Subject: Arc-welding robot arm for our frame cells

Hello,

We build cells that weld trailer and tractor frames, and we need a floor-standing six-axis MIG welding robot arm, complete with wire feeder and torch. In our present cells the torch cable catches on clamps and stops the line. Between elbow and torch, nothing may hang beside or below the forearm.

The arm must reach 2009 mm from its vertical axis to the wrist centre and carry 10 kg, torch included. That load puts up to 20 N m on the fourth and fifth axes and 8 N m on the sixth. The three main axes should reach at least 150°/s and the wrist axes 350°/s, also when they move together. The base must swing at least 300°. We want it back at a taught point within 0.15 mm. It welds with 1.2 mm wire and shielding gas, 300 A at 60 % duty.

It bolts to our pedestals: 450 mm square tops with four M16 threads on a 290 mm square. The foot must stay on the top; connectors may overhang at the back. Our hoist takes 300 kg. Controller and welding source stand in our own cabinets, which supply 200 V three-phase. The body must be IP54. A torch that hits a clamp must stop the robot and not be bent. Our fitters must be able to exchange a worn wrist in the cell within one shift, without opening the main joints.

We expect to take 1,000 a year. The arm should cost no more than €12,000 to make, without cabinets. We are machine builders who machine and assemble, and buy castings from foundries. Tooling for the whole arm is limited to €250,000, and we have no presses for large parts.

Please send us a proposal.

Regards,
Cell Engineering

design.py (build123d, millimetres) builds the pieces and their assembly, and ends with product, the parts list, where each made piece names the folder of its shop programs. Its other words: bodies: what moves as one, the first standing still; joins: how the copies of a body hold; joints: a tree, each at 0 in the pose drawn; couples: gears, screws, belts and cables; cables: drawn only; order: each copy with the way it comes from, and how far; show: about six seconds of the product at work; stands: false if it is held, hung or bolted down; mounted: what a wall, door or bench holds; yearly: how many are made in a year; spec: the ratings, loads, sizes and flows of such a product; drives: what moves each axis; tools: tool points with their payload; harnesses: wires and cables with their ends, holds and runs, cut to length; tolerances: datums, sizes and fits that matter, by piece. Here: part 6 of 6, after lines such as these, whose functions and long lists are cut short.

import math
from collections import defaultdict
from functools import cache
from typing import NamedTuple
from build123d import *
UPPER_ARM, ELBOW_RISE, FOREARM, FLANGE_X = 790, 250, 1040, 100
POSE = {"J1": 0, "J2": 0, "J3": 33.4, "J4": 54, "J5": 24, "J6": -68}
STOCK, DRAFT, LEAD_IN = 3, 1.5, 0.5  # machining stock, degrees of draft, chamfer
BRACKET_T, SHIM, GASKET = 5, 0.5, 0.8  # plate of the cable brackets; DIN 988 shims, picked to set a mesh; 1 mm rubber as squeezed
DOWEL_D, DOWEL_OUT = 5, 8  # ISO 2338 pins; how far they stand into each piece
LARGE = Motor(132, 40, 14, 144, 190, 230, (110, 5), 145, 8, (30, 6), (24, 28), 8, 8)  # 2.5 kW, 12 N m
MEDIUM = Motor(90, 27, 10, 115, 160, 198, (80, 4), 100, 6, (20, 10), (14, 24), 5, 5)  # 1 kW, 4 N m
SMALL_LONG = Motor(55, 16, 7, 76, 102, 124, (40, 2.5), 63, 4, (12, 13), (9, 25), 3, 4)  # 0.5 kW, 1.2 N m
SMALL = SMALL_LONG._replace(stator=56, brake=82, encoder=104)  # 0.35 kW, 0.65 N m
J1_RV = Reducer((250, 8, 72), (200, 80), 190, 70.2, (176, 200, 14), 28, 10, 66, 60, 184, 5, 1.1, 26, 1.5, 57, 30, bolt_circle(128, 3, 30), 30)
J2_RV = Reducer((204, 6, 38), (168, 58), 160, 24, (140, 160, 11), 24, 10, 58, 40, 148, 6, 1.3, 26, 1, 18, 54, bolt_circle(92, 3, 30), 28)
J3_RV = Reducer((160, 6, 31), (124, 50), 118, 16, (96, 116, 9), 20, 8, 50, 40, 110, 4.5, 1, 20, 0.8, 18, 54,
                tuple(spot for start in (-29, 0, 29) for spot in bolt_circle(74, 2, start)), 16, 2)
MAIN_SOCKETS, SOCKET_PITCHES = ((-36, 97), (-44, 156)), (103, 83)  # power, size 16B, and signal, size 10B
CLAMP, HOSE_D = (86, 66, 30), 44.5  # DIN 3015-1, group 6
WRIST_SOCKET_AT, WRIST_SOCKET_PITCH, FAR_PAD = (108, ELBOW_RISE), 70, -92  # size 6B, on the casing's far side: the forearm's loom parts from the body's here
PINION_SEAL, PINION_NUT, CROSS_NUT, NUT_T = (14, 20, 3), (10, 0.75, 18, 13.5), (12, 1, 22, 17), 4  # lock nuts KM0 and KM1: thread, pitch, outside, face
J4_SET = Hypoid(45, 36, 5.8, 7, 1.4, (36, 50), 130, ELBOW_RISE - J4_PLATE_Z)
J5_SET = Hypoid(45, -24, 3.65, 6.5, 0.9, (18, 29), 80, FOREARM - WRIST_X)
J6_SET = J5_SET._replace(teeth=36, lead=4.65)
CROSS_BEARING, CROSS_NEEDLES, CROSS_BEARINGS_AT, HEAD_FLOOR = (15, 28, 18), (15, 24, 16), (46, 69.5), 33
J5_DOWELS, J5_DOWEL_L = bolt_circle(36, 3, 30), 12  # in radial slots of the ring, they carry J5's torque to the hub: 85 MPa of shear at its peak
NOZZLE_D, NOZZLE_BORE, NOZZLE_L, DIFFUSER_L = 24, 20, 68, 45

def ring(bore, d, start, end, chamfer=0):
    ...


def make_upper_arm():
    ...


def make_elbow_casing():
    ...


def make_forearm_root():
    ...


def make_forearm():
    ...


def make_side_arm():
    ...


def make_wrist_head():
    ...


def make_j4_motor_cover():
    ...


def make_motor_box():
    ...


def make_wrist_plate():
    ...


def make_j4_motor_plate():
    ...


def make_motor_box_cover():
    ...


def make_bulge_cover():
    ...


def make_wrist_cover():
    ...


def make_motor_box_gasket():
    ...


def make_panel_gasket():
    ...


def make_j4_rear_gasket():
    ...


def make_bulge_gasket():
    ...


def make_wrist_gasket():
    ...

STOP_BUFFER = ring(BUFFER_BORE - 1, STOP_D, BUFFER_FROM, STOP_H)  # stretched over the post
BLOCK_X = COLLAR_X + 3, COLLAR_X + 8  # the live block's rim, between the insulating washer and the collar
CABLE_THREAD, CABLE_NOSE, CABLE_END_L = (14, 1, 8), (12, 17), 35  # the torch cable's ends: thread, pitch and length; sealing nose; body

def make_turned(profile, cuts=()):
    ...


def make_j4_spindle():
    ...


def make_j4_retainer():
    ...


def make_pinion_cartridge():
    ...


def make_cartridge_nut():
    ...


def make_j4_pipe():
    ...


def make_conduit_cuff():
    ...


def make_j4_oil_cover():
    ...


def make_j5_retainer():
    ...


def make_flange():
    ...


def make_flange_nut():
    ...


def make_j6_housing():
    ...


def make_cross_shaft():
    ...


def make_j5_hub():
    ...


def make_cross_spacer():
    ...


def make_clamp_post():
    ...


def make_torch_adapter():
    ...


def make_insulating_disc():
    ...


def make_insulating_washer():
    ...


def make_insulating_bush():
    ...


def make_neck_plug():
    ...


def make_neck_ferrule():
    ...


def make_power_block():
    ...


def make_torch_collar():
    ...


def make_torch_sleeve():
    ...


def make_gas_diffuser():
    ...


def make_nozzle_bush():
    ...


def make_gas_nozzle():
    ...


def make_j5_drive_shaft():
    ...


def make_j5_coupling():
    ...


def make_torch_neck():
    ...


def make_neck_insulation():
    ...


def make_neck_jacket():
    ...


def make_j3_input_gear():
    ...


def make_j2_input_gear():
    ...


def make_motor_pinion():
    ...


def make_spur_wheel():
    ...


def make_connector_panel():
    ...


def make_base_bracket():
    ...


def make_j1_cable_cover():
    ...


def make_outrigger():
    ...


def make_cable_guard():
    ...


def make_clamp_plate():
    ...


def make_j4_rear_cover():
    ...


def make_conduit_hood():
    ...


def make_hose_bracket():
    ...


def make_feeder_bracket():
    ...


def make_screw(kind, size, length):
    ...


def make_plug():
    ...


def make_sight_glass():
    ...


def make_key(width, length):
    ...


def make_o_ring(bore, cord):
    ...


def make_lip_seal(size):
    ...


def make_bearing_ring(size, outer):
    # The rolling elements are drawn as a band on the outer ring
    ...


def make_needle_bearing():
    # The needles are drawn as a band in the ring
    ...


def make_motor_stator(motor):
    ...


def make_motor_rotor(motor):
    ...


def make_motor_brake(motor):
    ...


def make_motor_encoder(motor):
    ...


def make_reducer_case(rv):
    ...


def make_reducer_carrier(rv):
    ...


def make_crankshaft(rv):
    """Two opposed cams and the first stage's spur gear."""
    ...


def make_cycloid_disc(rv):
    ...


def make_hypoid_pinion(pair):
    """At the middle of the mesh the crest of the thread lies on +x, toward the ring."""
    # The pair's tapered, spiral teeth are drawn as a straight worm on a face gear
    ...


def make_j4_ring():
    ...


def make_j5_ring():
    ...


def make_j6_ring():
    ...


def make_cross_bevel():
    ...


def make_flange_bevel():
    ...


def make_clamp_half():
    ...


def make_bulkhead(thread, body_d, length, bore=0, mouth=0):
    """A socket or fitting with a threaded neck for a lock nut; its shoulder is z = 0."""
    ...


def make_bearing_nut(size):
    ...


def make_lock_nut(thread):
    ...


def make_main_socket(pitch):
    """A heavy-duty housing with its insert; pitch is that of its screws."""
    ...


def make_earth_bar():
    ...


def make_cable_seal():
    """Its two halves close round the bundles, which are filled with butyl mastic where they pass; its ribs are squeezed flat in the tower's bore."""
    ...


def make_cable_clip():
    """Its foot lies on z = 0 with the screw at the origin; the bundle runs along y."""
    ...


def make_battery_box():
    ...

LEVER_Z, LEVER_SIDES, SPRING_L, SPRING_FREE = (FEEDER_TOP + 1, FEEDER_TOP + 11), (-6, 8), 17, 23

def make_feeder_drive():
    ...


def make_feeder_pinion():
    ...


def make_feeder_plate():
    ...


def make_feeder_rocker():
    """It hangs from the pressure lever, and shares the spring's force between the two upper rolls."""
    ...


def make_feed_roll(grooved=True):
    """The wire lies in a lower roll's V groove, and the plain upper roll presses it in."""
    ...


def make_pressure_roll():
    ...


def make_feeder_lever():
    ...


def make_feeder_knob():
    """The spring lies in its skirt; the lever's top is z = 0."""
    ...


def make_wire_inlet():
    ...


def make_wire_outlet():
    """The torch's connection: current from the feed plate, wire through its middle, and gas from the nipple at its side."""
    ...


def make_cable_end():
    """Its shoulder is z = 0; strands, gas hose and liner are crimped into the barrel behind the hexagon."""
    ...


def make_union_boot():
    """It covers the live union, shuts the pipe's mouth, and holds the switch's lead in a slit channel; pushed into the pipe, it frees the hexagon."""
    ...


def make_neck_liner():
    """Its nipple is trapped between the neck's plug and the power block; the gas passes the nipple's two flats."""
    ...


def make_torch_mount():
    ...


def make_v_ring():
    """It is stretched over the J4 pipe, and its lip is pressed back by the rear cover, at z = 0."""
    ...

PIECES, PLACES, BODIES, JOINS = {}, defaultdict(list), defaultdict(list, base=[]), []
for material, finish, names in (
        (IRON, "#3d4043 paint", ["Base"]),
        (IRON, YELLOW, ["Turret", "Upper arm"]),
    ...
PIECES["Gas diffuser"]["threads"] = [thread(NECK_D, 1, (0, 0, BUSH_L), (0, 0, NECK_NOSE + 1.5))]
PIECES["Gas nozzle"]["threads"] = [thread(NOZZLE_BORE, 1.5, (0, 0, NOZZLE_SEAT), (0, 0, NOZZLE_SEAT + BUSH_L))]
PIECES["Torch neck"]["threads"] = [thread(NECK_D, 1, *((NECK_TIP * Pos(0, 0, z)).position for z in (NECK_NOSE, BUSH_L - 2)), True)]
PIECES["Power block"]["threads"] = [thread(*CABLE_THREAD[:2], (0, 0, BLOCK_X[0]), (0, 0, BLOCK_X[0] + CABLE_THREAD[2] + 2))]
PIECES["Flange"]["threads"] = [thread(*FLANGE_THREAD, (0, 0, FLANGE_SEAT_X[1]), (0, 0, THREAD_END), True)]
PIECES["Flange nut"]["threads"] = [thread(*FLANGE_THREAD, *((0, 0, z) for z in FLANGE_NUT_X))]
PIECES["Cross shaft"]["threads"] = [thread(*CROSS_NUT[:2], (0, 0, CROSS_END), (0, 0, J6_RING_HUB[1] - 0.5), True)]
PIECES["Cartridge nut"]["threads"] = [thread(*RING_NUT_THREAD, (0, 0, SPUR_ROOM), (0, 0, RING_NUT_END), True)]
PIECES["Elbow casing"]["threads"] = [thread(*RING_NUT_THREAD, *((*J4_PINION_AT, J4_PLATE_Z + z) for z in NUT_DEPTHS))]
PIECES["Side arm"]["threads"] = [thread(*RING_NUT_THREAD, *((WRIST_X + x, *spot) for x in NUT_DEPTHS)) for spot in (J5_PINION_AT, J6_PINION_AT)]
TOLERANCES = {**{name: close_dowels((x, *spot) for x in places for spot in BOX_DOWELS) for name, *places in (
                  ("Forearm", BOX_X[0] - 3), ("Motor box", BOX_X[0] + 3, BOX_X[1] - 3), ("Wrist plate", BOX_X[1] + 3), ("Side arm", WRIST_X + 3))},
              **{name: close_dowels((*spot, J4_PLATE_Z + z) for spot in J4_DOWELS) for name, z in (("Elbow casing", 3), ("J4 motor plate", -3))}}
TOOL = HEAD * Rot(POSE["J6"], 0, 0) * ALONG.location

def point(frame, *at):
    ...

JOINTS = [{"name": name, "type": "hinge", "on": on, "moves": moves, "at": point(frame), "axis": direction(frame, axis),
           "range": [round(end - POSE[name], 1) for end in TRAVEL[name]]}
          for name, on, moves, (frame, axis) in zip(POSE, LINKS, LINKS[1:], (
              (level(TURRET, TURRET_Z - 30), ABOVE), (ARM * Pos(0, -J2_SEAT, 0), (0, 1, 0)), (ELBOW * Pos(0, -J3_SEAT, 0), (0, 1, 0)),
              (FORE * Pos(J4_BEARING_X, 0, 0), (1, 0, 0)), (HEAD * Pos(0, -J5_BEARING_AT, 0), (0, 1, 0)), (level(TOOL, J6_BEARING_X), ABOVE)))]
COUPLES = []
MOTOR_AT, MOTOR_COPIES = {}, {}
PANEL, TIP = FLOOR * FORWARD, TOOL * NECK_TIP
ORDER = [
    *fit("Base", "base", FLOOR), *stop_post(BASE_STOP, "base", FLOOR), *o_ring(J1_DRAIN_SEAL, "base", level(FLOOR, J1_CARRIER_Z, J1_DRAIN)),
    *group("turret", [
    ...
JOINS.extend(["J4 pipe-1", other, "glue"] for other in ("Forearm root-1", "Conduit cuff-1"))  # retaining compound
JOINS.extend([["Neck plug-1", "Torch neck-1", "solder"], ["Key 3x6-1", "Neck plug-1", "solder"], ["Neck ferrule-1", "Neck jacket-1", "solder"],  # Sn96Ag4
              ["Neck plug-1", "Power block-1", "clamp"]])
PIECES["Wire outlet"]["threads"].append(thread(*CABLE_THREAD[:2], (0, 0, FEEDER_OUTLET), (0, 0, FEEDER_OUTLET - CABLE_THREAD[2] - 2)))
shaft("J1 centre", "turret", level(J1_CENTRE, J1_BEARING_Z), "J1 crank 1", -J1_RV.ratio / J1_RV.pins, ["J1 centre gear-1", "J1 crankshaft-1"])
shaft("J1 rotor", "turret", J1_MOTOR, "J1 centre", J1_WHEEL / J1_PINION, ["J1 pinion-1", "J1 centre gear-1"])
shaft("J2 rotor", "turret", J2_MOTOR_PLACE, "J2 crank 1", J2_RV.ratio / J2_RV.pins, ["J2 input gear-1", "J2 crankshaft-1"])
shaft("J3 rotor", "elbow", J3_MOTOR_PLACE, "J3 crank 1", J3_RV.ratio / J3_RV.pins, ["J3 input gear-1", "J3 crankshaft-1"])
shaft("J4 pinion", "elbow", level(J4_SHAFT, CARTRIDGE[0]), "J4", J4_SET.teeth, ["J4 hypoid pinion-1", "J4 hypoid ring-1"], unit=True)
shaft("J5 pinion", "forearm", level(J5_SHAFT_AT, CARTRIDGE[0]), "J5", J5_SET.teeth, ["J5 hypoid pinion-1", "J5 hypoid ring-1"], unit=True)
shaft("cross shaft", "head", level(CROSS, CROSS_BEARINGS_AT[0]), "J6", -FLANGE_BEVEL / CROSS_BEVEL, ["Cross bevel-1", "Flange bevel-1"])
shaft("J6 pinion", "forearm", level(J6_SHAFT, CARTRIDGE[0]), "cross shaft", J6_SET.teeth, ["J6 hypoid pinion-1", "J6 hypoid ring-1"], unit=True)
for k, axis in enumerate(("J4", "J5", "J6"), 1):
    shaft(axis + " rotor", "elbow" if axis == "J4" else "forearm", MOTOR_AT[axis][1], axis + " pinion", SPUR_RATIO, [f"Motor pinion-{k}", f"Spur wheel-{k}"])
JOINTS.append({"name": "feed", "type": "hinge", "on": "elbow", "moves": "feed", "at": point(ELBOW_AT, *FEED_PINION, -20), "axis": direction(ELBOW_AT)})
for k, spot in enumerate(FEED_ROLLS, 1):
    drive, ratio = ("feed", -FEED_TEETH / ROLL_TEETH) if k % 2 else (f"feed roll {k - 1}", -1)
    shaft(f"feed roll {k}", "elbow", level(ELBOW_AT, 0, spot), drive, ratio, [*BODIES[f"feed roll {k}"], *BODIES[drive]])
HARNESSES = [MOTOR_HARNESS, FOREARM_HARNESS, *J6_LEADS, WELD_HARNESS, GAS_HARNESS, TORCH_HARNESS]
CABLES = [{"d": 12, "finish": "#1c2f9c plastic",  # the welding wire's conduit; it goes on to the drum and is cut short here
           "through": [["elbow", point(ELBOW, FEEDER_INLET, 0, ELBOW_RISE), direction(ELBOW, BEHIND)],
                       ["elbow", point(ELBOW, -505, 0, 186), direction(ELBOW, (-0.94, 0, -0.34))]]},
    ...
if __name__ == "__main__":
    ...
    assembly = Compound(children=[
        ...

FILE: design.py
        PLACES["J2 input gear"][0] * make_j2_input_gear(),  # J2 input gear-1
        PLACES["Upper arm"][0] * make_upper_arm(),  # Upper arm-1
        PLACES["Elbow casing"][0] * make_elbow_casing(),  # Elbow casing-1
        PLACES["J4 spindle"][0] * make_j4_spindle(),  # J4 spindle-1
        PLACES["J4 retainer"][0] * make_j4_retainer(),  # J4 retainer-1
        *[place * make_pinion_cartridge() for place in PLACES["Pinion cartridge"]],  # Pinion cartridge
        *[place * make_cartridge_nut() for place in PLACES["Cartridge nut"]],  # Cartridge nut
        *[place * make_spur_wheel() for place in PLACES["Spur wheel"]],  # Spur wheel
        PLACES["J4 motor plate"][0] * make_j4_motor_plate(),  # J4 motor plate-1
        *[place * make_motor_pinion() for place in PLACES["Motor pinion"]],  # Motor pinion
        PLACES["J3 input gear"][0] * make_j3_input_gear(),  # J3 input gear-1
        PLACES["Forearm"][0] * make_forearm(),  # Forearm-1
        PLACES["Forearm root"][0] * make_forearm_root(),  # Forearm root-1
        PLACES["Conduit cuff"][0] * make_conduit_cuff(),  # Conduit cuff-1
        PLACES["J4 pipe"][0] * make_j4_pipe(),  # J4 pipe-1
        PLACES["J4 oil cover"][0] * make_j4_oil_cover(),  # J4 oil cover-1
        PLACES["Motor box"][0] * make_motor_box(),  # Motor box-1
        PLACES["J5 drive shaft"][0] * make_j5_drive_shaft(),  # J5 drive shaft-1
        PLACES["Side arm"][0] * make_side_arm(),  # Side arm-1
        PLACES["J5 retainer"][0] * make_j5_retainer(),  # J5 retainer-1
        PLACES["Wrist head"][0] * make_wrist_head(),  # Wrist head-1
        PLACES["Flange"][0] * make_flange(),  # Flange-1
        PLACES["Flange nut"][0] * make_flange_nut(),  # Flange nut-1
        PLACES["J6 housing"][0] * make_j6_housing(),  # J6 housing-1
        PLACES["Cross shaft"][0] * make_cross_shaft(),  # Cross shaft-1
        PLACES["J5 hub"][0] * make_j5_hub(),  # J5 hub-1
        PLACES["Cross spacer"][0] * make_cross_spacer(),  # Cross spacer-1
        PLACES["J5 coupling"][0] * make_j5_coupling(),  # J5 coupling-1
        PLACES["Wrist gasket"][0] * make_wrist_gasket(),  # Wrist gasket-1
        PLACES["Wrist cover"][0] * make_wrist_cover(),  # Wrist cover-1
        PLACES["Wrist plate"][0] * make_wrist_plate(),  # Wrist plate-1
        PLACES["Connector panel"][0] * make_connector_panel(),  # Connector panel-1
        PLACES["Panel gasket"][0] * make_panel_gasket(),  # Panel gasket-1
        PLACES["Base bracket"][0] * make_base_bracket(),  # Base bracket-1
        PLACES["J1 cable cover"][0] * make_j1_cable_cover(),  # J1 cable cover-1
        PLACES["Outrigger"][0] * make_outrigger(),  # Outrigger-1
        PLACES["Cable guard"][0] * make_cable_guard(),  # Cable guard-1
        *[place * make_clamp_post() for place in PLACES["Clamp post"]],  # Clamp post
        *[place * make_clamp_plate() for place in PLACES["Clamp plate"]],  # Clamp plate
        PLACES["J4 motor cover"][0] * make_j4_motor_cover(),  # J4 motor cover-1
        PLACES["J4 rear cover"][0] * make_j4_rear_cover(),  # J4 rear cover-1
        PLACES["J4 rear gasket"][0] * make_j4_rear_gasket(),  # J4 rear gasket-1
        PLACES["Hose bracket"][0] * make_hose_bracket(),  # Hose bracket-1
        PLACES["Feeder bracket"][0] * make_feeder_bracket(),  # Feeder bracket-1
        PLACES["Torch adapter"][0] * make_torch_adapter(),  # Torch adapter-1
        PLACES["Insulating disc"][0] * make_insulating_disc(),  # Insulating disc-1
        *[place * make_insulating_bush() for place in PLACES["Insulating bush"]],  # Insulating bush
        PLACES["Insulating washer"][0] * make_insulating_washer(),  # Insulating washer-1
        PLACES["Power block"][0] * make_power_block(),  # Power block-1
        PLACES["Torch collar"][0] * make_torch_collar(),  # Torch collar-1
        PLACES["Torch sleeve"][0] * make_torch_sleeve(),  # Torch sleeve-1
        PLACES["Torch neck"][0] * make_torch_neck(),  # Torch neck-1
        PLACES["Neck jacket"][0] * make_neck_jacket(),  # Neck jacket-1
        PLACES["Neck ferrule"][0] * make_neck_ferrule(),  # Neck ferrule-1
        PLACES["Neck plug"][0] * make_neck_plug(),  # Neck plug-1
        PLACES["Gas diffuser"][0] * make_gas_diffuser(),  # Gas diffuser-1
        PLACES["Gas nozzle"][0] * make_gas_nozzle(),  # Gas nozzle-1
        PLACES["Bulge gasket"][0] * make_bulge_gasket(),  # Bulge gasket-1
        PLACES["Bulge cover"][0] * make_bulge_cover(),  # Bulge cover-1
        PLACES["Motor box gasket"][0] * make_motor_box_gasket(),  # Motor box gasket-1
        PLACES["Motor box cover"][0] * make_motor_box_cover(),  # Motor box cover-1
        PLACES["Conduit hood"][0] * make_conduit_hood(),  # Conduit hood-1
        *[place * make_turned(STOP_BUFFER) for place in PLACES["Stop buffer"]],  # Stop buffer
        *[place * make_screw("Screw", 8, 65) for place in PLACES["Screw M8x65"]],  # Screw M8x65
        PLACES["Screw M8x80"][0] * make_screw("Screw", 8, 80),  # Screw M8x80-1
        PLACES["Lip seal 70x85x8"][0] * make_lip_seal((70, 85, 8)),  # Lip seal 70x85x8-1
        PLACES["J1 reducer case"][0] * make_reducer_case(J1_RV),  # J1 reducer case-1
        PLACES["J1 reducer carrier"][0] * make_reducer_carrier(J1_RV),  # J1 reducer carrier-1
        *[place * make_bearing_ring((176, 200, 14), outer=True) for place in PLACES["Bearing 176x200x14 outer"]],  # Bearing 176x200x14 outer
        *[place * make_bearing_ring((176, 200, 14), outer=False) for place in PLACES["Bearing 176x200x14 inner"]],  # Bearing 176x200x14 inner
        *[place * make_crankshaft(J1_RV) for place in PLACES["J1 crankshaft"]],  # J1 crankshaft
        *[place * make_cycloid_disc(J1_RV) for place in PLACES["J1 cycloid disc"]],  # J1 cycloid disc
        PLACES["Bearing 80x100x10 outer"][0] * make_bearing_ring((80, 100, 10), outer=True),  # Bearing 80x100x10 outer-1
        PLACES["Bearing 80x100x10 inner"][0] * make_bearing_ring((80, 100, 10), outer=False),  # Bearing 80x100x10 inner-1
        PLACES["O-ring 202x2"][0] * make_o_ring(202, 2),  # O-ring 202x2-1
        PLACES["O-ring 74x2"][0] * make_o_ring(74, 2),  # O-ring 74x2-1
        *[place * make_screw("Screw", 5, 16) for place in PLACES["Screw M5x16"]],  # Screw M5x16
        PLACES["Bearing 90x115x13 outer"][0] * make_bearing_ring((90, 115, 13), outer=True),  # Bearing 90x115x13 outer-1
        PLACES["Bearing 90x115x13 inner"][0] * make_bearing_ring((90, 115, 13), outer=False),  # Bearing 90x115x13 inner-1
        *[place * make_screw("Screw", 12, 45) for place in PLACES["Screw M12x45"]],  # Screw M12x45
        *[place * make_motor_stator(LARGE) for place in PLACES["Large motor stator"]],  # Large motor stator
        *[place * make_motor_rotor(LARGE) for place in PLACES["Large motor rotor"]],  # Large motor rotor
        *[place * make_motor_brake(LARGE) for place in PLACES["Large motor brake"]],  # Large motor brake
        *[place * make_motor_encoder(LARGE) for place in PLACES["Large motor encoder"]],  # Large motor encoder
        *[place * make_o_ring(114, 2) for place in PLACES["O-ring 114x2"]],  # O-ring 114x2
        *[place * make_key(8, 20) for place in PLACES["Key 8x20"]],  # Key 8x20
        *[place * make_screw("Screw", 8, 40) for place in PLACES["Screw M8x40"]],  # Screw M8x40
        *[place * make_screw("Screw", 8, 25) for place in PLACES["Screw M8x25"]],  # Screw M8x25
        *[place * make_plug() for place in PLACES["Lubricant plug"]],  # Lubricant plug
        PLACES["J2 reducer case"][0] * make_reducer_case(J2_RV),  # J2 reducer case-1
        PLACES["J2 reducer carrier"][0] * make_reducer_carrier(J2_RV),  # J2 reducer carrier-1
        *[place * make_bearing_ring((140, 160, 11), outer=True) for place in PLACES["Bearing 140x160x11 outer"]],  # Bearing 140x160x11 outer
        *[place * make_bearing_ring((140, 160, 11), outer=False) for place in PLACES["Bearing 140x160x11 inner"]],  # Bearing 140x160x11 inner
        *[place * make_crankshaft(J2_RV) for place in PLACES["J2 crankshaft"]],  # J2 crankshaft
        *[place * make_cycloid_disc(J2_RV) for place in PLACES["J2 cycloid disc"]],  # J2 cycloid disc
        PLACES["O-ring 170x2"][0] * make_o_ring(170, 2),  # O-ring 170x2-1
        PLACES["O-ring 28x2"][0] * make_o_ring(28, 2),  # O-ring 28x2-1
        *[place * make_screw("Screw", 8, 90) for place in PLACES["Screw M8x90"]],  # Screw M8x90
        *[place * make_screw("Screw", 10, 60) for place in PLACES["Screw M10x60"]],  # Screw M10x60
        PLACES["J3 reducer case"][0] * make_reducer_case(J3_RV),  # J3 reducer case-1
        PLACES["J3 reducer carrier"][0] * make_reducer_carrier(J3_RV),  # J3 reducer carrier-1
        *[place * make_bearing_ring((96, 116, 9), outer=True) for place in PLACES["Bearing 96x116x9 outer"]],  # Bearing 96x116x9 outer
        *[place * make_bearing_ring((96, 116, 9), outer=False) for place in PLACES["Bearing 96x116x9 inner"]],  # Bearing 96x116x9 inner
        *[place * make_crankshaft(J3_RV) for place in PLACES["J3 crankshaft"]],  # J3 crankshaft
        *[place * make_cycloid_disc(J3_RV) for place in PLACES["J3 cycloid disc"]],  # J3 cycloid disc
        PLACES["O-ring 126x2"][0] * make_o_ring(126, 2),  # O-ring 126x2-1
        PLACES["O-ring 100x2"][0] * make_o_ring(100, 2),  # O-ring 100x2-1
        PLACES["Bearing 90x130x16 outer"][0] * make_bearing_ring((90, 130, 16), outer=True),  # Bearing 90x130x16 outer-1
        PLACES["Bearing 90x130x16 inner"][0] * make_bearing_ring((90, 130, 16), outer=False),  # Bearing 90x130x16 inner-1
        PLACES["O-ring 130x1.5"][0] * make_o_ring(130, 1.5),  # O-ring 130x1.5-1
        PLACES["Lip seal 100x114x8"][0] * make_lip_seal((100, 114, 8)),  # Lip seal 100x114x8-1
        *[place * make_screw("Screw", 4, 16) for place in PLACES["Screw M4x16"]],  # Screw M4x16
        PLACES["Shim 90x110"][0] * make_turned(ring(90.1, 110, 0, SHIM)),  # Shim 90x110-1
        PLACES["J4 hypoid ring"][0] * make_j4_ring(),  # J4 hypoid ring-1
        *[place * make_screw("Screw", 5, 20) for place in PLACES["Screw M5x20"]],  # Screw M5x20
        *[place * make_o_ring(22, 2) for place in PLACES["O-ring 22x2"]],  # O-ring 22x2
        *[place * make_lip_seal(PINION_SEAL) for place in PLACES["Lip seal 14x20x3"]],  # Lip seal 14x20x3
        *[place * make_needle_bearing() for place in PLACES["Needle bearing"]],  # Needle bearing
        PLACES["J4 hypoid pinion"][0] * make_hypoid_pinion(J4_SET),  # J4 hypoid pinion-1
        *[place * make_turned(ring(22.1, 29.9, 0, SHIM)) for place in PLACES["Shim 22x30"]],  # Shim 22x30
        *[place * make_bearing_ring((10, 30, 9), outer=True) for place in PLACES["Bearing 10x30x9 outer"]],  # Bearing 10x30x9 outer
        *[place * make_bearing_ring((10, 30, 9), outer=False) for place in PLACES["Bearing 10x30x9 inner"]],  # Bearing 10x30x9 inner
        *[place * make_key(3, 12) for place in PLACES["Key 3x12"]],  # Key 3x12
        *[place * make_screw("End screw", 4, 10) for place in PLACES["End screw M4x10"]],  # End screw M4x10
        *[place * make_turned(ring(0, DOWEL_D, 0, 16, LEAD_IN)) for place in PLACES["Dowel 5x16"]],  # Dowel 5x16
        *[place * make_screw("Screw", 5, 25) for place in PLACES["Screw M5x25"]],  # Screw M5x25
        PLACES["J4 motor stator"][0] * make_motor_stator(SMALL_LONG),  # J4 motor stator-1
        PLACES["J4 motor rotor"][0] * make_motor_rotor(SMALL_LONG),  # J4 motor rotor-1
        PLACES["J4 motor brake"][0] * make_motor_brake(SMALL_LONG),  # J4 motor brake-1
        PLACES["J4 motor encoder"][0] * make_motor_encoder(SMALL_LONG),  # J4 motor encoder-1
        PLACES["J5 motor stator"][0] * make_motor_stator(SMALL_LONG),  # J5 motor stator-1
        PLACES["J5 motor rotor"][0] * make_motor_rotor(SMALL_LONG),  # J5 motor rotor-1
        PLACES["J5 motor brake"][0] * make_motor_brake(SMALL_LONG),  # J5 motor brake-1
        PLACES["J5 motor encoder"][0] * make_motor_encoder(SMALL_LONG),  # J5 motor encoder-1
        *[place * make_o_ring(42, 1.5) for place in PLACES["O-ring 42x1.5"]],  # O-ring 42x1.5
        *[place * make_key(3, 10) for place in PLACES["Key 3x10"]],  # Key 3x10
        PLACES["Key 3x6"][0] * make_key(3, 6),  # Key 3x6-1
        *[place * make_screw("Screw", 4, 14) for place in PLACES["Screw M4x14"]],  # Screw M4x14
        *[place * make_sight_glass() for place in PLACES["Sight glass"]],  # Sight glass
        *[place * make_screw("Screw", 6, 80) for place in PLACES["Screw M6x80"]],  # Screw M6x80
        PLACES["J3 motor stator"][0] * make_motor_stator(MEDIUM),  # J3 motor stator-1
        PLACES["J3 motor rotor"][0] * make_motor_rotor(MEDIUM),  # J3 motor rotor-1
        PLACES["J3 motor brake"][0] * make_motor_brake(MEDIUM),  # J3 motor brake-1
        PLACES["J3 motor encoder"][0] * make_motor_encoder(MEDIUM),  # J3 motor encoder-1
        *[place * make_o_ring(82, 1.5) for place in PLACES["O-ring 82x1.5"]],  # O-ring 82x1.5
        PLACES["Key 5x12"][0] * make_key(5, 12),  # Key 5x12-1
        *[place * make_screw("Screw", 5, 35) for place in PLACES["Screw M5x35"]],  # Screw M5x35
        *[place * make_screw("Screw", 6, 20) for place in PLACES["Screw M6x20"]],  # Screw M6x20
        *[place * make_screw("Screw", 6, 25) for place in PLACES["Screw M6x25"]],  # Screw M6x25
        PLACES["O-ring 42x2.5"][0] * make_o_ring(42, 2.5),  # O-ring 42x2.5-1
        *[place * make_o_ring(7, 1.5) for place in PLACES["O-ring 7x1.5"]],  # O-ring 7x1.5
        *[place * make_screw("Screw", 6, 55) for place in PLACES["Screw M6x55"]],  # Screw M6x55
        PLACES["O-ring 136x1.5"][0] * make_o_ring(136, 1.5),  # O-ring 136x1.5-1
        PLACES["Lip seal 65x80x8"][0] * make_lip_seal((65, 80, 8)),  # Lip seal 65x80x8-1
        PLACES["Bearing 10x22x6 outer"][0] * make_bearing_ring((10, 22, 6), outer=True),  # Bearing 10x22x6 outer-1
        PLACES["Bearing 10x22x6 inner"][0] * make_bearing_ring((10, 22, 6), outer=False),  # Bearing 10x22x6 inner-1
        *[place * make_screw("Set screw", 4, 4) for place in PLACES["Set screw M4x4"]],  # Set screw M4x4
        *[place * make_motor_stator(SMALL) for place in PLACES["Wrist motor stator"]],  # Wrist motor stator
        *[place * make_motor_rotor(SMALL) for place in PLACES["Wrist motor rotor"]],  # Wrist motor rotor
        *[place * make_motor_brake(SMALL) for place in PLACES["Wrist motor brake"]],  # Wrist motor brake
        *[place * make_motor_encoder(SMALL) for place in PLACES["Wrist motor encoder"]],  # Wrist motor encoder
        *[place * make_screw("Screw", 5, 120) for place in PLACES["Screw M5x120"]],  # Screw M5x120
        PLACES["Lip seal 52x62x5"][0] * make_lip_seal((52, 62, 5)),  # Lip seal 52x62x5-1
        PLACES["Bearing 45x70x10 outer"][0] * make_bearing_ring((45, 70, 10), outer=True),  # Bearing 45x70x10 outer-1
        PLACES["Bearing 45x70x10 inner"][0] * make_bearing_ring((45, 70, 10), outer=False),  # Bearing 45x70x10 inner-1
        PLACES["Lip seal 55x63x5"][0] * make_lip_seal((55, 63, 5)),  # Lip seal 55x63x5-1
        PLACES["Bearing 60x76x8 outer"][0] * make_bearing_ring((60, 76, 8), outer=True),  # Bearing 60x76x8 outer-1
        PLACES["Bearing 60x76x8 inner"][0] * make_bearing_ring((60, 76, 8), outer=False),  # Bearing 60x76x8 inner-1
        PLACES["Flange bevel"][0] * make_flange_bevel(),  # Flange bevel-1
        PLACES["O-ring 76x1.5"][0] * make_o_ring(76, 1.5),  # O-ring 76x1.5-1
        PLACES["Lip seal 65x75x6"][0] * make_lip_seal((65, 75, 6)),  # Lip seal 65x75x6-1
        *[place * make_screw("Screw", 3, 12) for place in PLACES["Screw M3x12"]],  # Screw M3x12
        PLACES["Cross bevel"][0] * make_cross_bevel(),  # Cross bevel-1
        *[place * make_turned(ring(15.1, 21, 0, SHIM)) for place in PLACES["Shim 15x21"]],  # Shim 15x21
        PLACES["Bearing 15x28x18 outer"][0] * make_bearing_ring(CROSS_BEARING, outer=True),  # Bearing 15x28x18 outer-1
        PLACES["Bearing 15x28x18 inner"][0] * make_bearing_ring(CROSS_BEARING, outer=False),  # Bearing 15x28x18 inner-1
        *[place * make_screw("Countersunk screw", 3, 10) for place in PLACES["Countersunk screw M3x10"]],  # Countersunk screw M3x10
        PLACES["Shim 45x55"][0] * make_turned(ring(45.1, 55, 0, SHIM)),  # Shim 45x55-1
        PLACES["J5 hypoid ring"][0] * make_j5_ring(),  # J5 hypoid ring-1
        *[place * make_screw("Screw", 4, 12) for place in PLACES["Screw M4x12"]],  # Screw M4x12
        PLACES["Bearing 15x24x16 outer"][0] * make_bearing_ring(CROSS_NEEDLES, outer=True),  # Bearing 15x24x16 outer-1
        PLACES["Bearing 15x24x16 inner"][0] * make_bearing_ring(CROSS_NEEDLES, outer=False),  # Bearing 15x24x16 inner-1
        PLACES["J5 hypoid pinion"][0] * make_hypoid_pinion(J5_SET),  # J5 hypoid pinion-1
        *[place * make_bearing_nut(PINION_NUT) for place in PLACES["Bearing nut M10"]],  # Bearing nut M10
        PLACES["J6 hypoid pinion"][0] * make_hypoid_pinion(J6_SET),  # J6 hypoid pinion-1
        PLACES["J6 hypoid ring"][0] * make_j6_ring(),  # J6 hypoid ring-1
        PLACES["Bearing nut M12"][0] * make_bearing_nut(CROSS_NUT),  # Bearing nut M12-1
        *[place * make_turned(ring(0, DOWEL_D, 0, 28, LEAD_IN)) for place in PLACES["Dowel 5x28"]],  # Dowel 5x28
        *[place * make_turned(ring(0, DOWEL_D, 0, J5_DOWEL_L, LEAD_IN)) for place in PLACES["Dowel 5x12"]],  # Dowel 5x12
        *[place * make_screw("Screw", 5, 50) for place in PLACES["Screw M5x50"]],  # Screw M5x50
        PLACES["Power socket"][0] * make_main_socket(SOCKET_PITCHES[0]),  # Power socket-1
        PLACES["Main socket"][0] * make_main_socket(SOCKET_PITCHES[1]),  # Main socket-1
        *[place * make_screw("Screw", 4, 10) for place in PLACES["Screw M4x10"]],  # Screw M4x10
        PLACES["Earth screw M5x6"][0] * make_screw("Earth screw", 5, 6),  # Earth screw M5x6-1
        PLACES["Battery box"][0] * make_battery_box(),  # Battery box-1
        PLACES["Weld socket"][0] * make_bulkhead(24, 30, 30),  # Weld socket-1
        PLACES["Lock nut M24"][0] * make_lock_nut(24),  # Lock nut M24-1
        PLACES["Feeder socket"][0] * make_bulkhead(20, 23, 22),  # Feeder socket-1
        PLACES["Lock nut M20"][0] * make_lock_nut(20),  # Lock nut M20-1
        PLACES["Gas fitting"][0] * make_bulkhead(14, 15, 16, 5),  # Gas fitting-1
        PLACES["Lock nut M14"][0] * make_lock_nut(14),  # Lock nut M14-1
        *[place * make_screw("Screw", 6, 45) for place in PLACES["Screw M6x45"]],  # Screw M6x45
        *[place * make_screw("Screw", 5, 10) for place in PLACES["Screw M5x10"]],  # Screw M5x10
        *[place * make_screw("Screw", 6, 16) for place in PLACES["Screw M6x16"]],  # Screw M6x16
        *[place * make_screw("Screw", 6, 60) for place in PLACES["Screw M6x60"]],  # Screw M6x60
        *[place * make_clamp_half() for place in PLACES["Hose clamp half"]],  # Hose clamp half
        PLACES["V-ring"][0] * make_v_ring(),  # V-ring-1
        PLACES["Wrist socket"][0] * make_main_socket(WRIST_SOCKET_PITCH),  # Wrist socket-1
        PLACES["Cable clip"][0] * make_cable_clip(),  # Cable clip-1
        PLACES["Cable seal"][0] * make_cable_seal(),  # Cable seal-1
        PLACES["Earth bar"][0] * make_earth_bar(),  # Earth bar-1
        PLACES["Earth screw M6x12"][0] * make_screw("Earth screw", 6, 12),  # Earth screw M6x12-1
        *[place * make_screw("Screw", 6, 12) for place in PLACES["Screw M6x12"]],  # Screw M6x12
        PLACES["Hose fitting"][0] * make_bulkhead(50, 56, 40, 38, HOSE_D + 0.6),  # Hose fitting-1
        PLACES["Lock nut M50"][0] * make_lock_nut(50),  # Lock nut M50-1
        *[place * make_screw("Screw", 8, 16) for place in PLACES["Screw M8x16"]],  # Screw M8x16
        PLACES["Feeder drive"][0] * make_feeder_drive(),  # Feeder drive-1
        PLACES["Feeder pinion"][0] * make_feeder_pinion(),  # Feeder pinion-1
        PLACES["Feeder plate"][0] * make_feeder_plate(),  # Feeder plate-1
        PLACES["Feeder lever"][0] * make_feeder_lever(),  # Feeder lever-1
        PLACES["Feeder rocker"][0] * make_feeder_rocker(),  # Feeder rocker-1
        PLACES["Feeder spring"][0] * make_turned(ring(9, 13, 0, SPRING_L)),  # Feeder spring-1
        PLACES["Feeder knob"][0] * make_feeder_knob(),  # Feeder knob-1
        *[place * make_feed_roll() for place in PLACES["Feed roll"]],  # Feed roll
        *[place * make_pressure_roll() for place in PLACES["Pressure roll"]],  # Pressure roll
        PLACES["Wire inlet"][0] * make_wire_inlet(),  # Wire inlet-1
        PLACES["Wire outlet"][0] * make_wire_outlet(),  # Wire outlet-1
        *[place * make_cable_end() for place in PLACES["Torch cable end"]],  # Torch cable end
        PLACES["Union boot"][0] * make_union_boot(),  # Union boot-1
        *[place * make_o_ring(9, 1.5) for place in PLACES["O-ring 9x1.5"]],  # O-ring 9x1.5
        PLACES["Screw M10x20"][0] * make_screw("Screw", 10, 20),  # Screw M10x20-1
        PLACES["Tool pin"][0] * make_turned(ring(0, 4, 0, 10, 0.4)),  # Tool pin-1
        *[place * make_screw("Screw", 4, 25) for place in PLACES["Screw M4x25"]],  # Screw M4x25
        PLACES["Torch mount"][0] * make_torch_mount(),  # Torch mount-1
        *[place * make_screw("Screw", 4, 35) for place in PLACES["Screw M4x35"]],  # Screw M4x35
        PLACES["Set screw M5x6"][0] * make_screw("Set screw", 5, 6),  # Set screw M5x6-1
        *[place * make_o_ring(10, 1.5) for place in PLACES["O-ring 10x1.5"]],  # O-ring 10x1.5
        PLACES["Neck insulation"][0] * make_neck_insulation(),  # Neck insulation-1
        PLACES["Neck liner"][0] * make_neck_liner(),  # Neck liner-1
        PLACES["Nozzle bush"][0] * make_nozzle_bush(),  # Nozzle bush-1
        PLACES["Contact tip"][0] * make_turned(((1.4, -7), (6, -7, 0.5), (6, 0), (8, 0), (8, 14), (5, 21), (1.4, 21))),  # Contact tip-1
        *[place * make_screw("Button screw", 4, 8) for place in PLACES["Button screw M4x8"]],  # Button screw M4x8
    ])

product = {
    "name": "Six-axis hollow-wrist MIG welding robot",
    "yearly": 1000,
    "pieces": PIECES,
    "bodies": dict(BODIES),
    "joins": JOINS,
    "joints": JOINTS,
    "couples": COUPLES,
    "drives": [*({"joint": axis, "by": MOTOR_COPIES[axis][:2], "rated": rated, "peak": peak, "speed": speed, "brake": True,
                  **({"with": "J5"} if axis == "J6" else {})}
                 for axis, rated, peak, speed in (("J1", 980, 2450, 195), ("J2", 1200, 3000, 175), ("J3", 410, 1030, 180), ("J4", 55, 150, 400),
                                                  ("J5", 40, 90, 400), ("J6", 21, 60, 600))),
               {"joint": "feed", "by": ["Feeder drive-1", "Feeder pinion-1"], "rated": 1.4, "peak": 2.8, "speed": 1900}],
    "tools": [{"on": "Flange-1", "at": point(TOOL, 0, 0, FLANGE_X), "payload_kg": 10}],
    "tolerances": TOLERANCES,
    "harnesses": HARNESSES,
    "cables": CABLES,
    "order": ORDER,
    "show": [{"move": dict(zip((*POSE, "feed"), angles)), "seconds": seconds, "steady": welding} for angles, seconds, welding in (
        ((-21, 1.5, -12.8, 5.2, 3.9, 5, 0), 0.6, False),
        ((-18.8, 2, -7.2, 10.2, -5.9, 4.3, 0), 0.3, False),
        ((-9.5, -1.5, -3.3, 11.2, -9.2, 4.6, 540), 0.6, True),
        ((0.1, -2.3, -2.2, 11.7, -12.7, 5.3, 1080), 0.6, True),
        ((9.7, -0.4, -3.8, 11.6, -16.2, 6.3, 1620), 0.6, True),
        ((-15, -25, -10, -20, 25, -60, 1620), 0.7, False),
        ((-50, -15, 12, -54, 35.6, -140, 1620), 0.7, False),
        ((-50, -15, 12, -54, 35.6, 220, 2880), 1.5, True),
        ((0, 0, 0, 0, 0, 0, 2880), 1, False))],
    "stands": False,
    "mounted": ["Base-1"],
    "spec": {"grams": 262000, "volts": 200, "watts": 1000, "ip": 54,  # the arm's 250 kg, and an estimated 12 kg of feeder, hose and torch
             "flows": [{"of": "shielding gas", "bar": 0.2, "in": point(TOOL, 0, 0, BLOCK_X[0] - CABLE_END_L + 3), "out": point(TIP, 5, 0, NOZZLE_L - 2), "bore": 1}]},
}
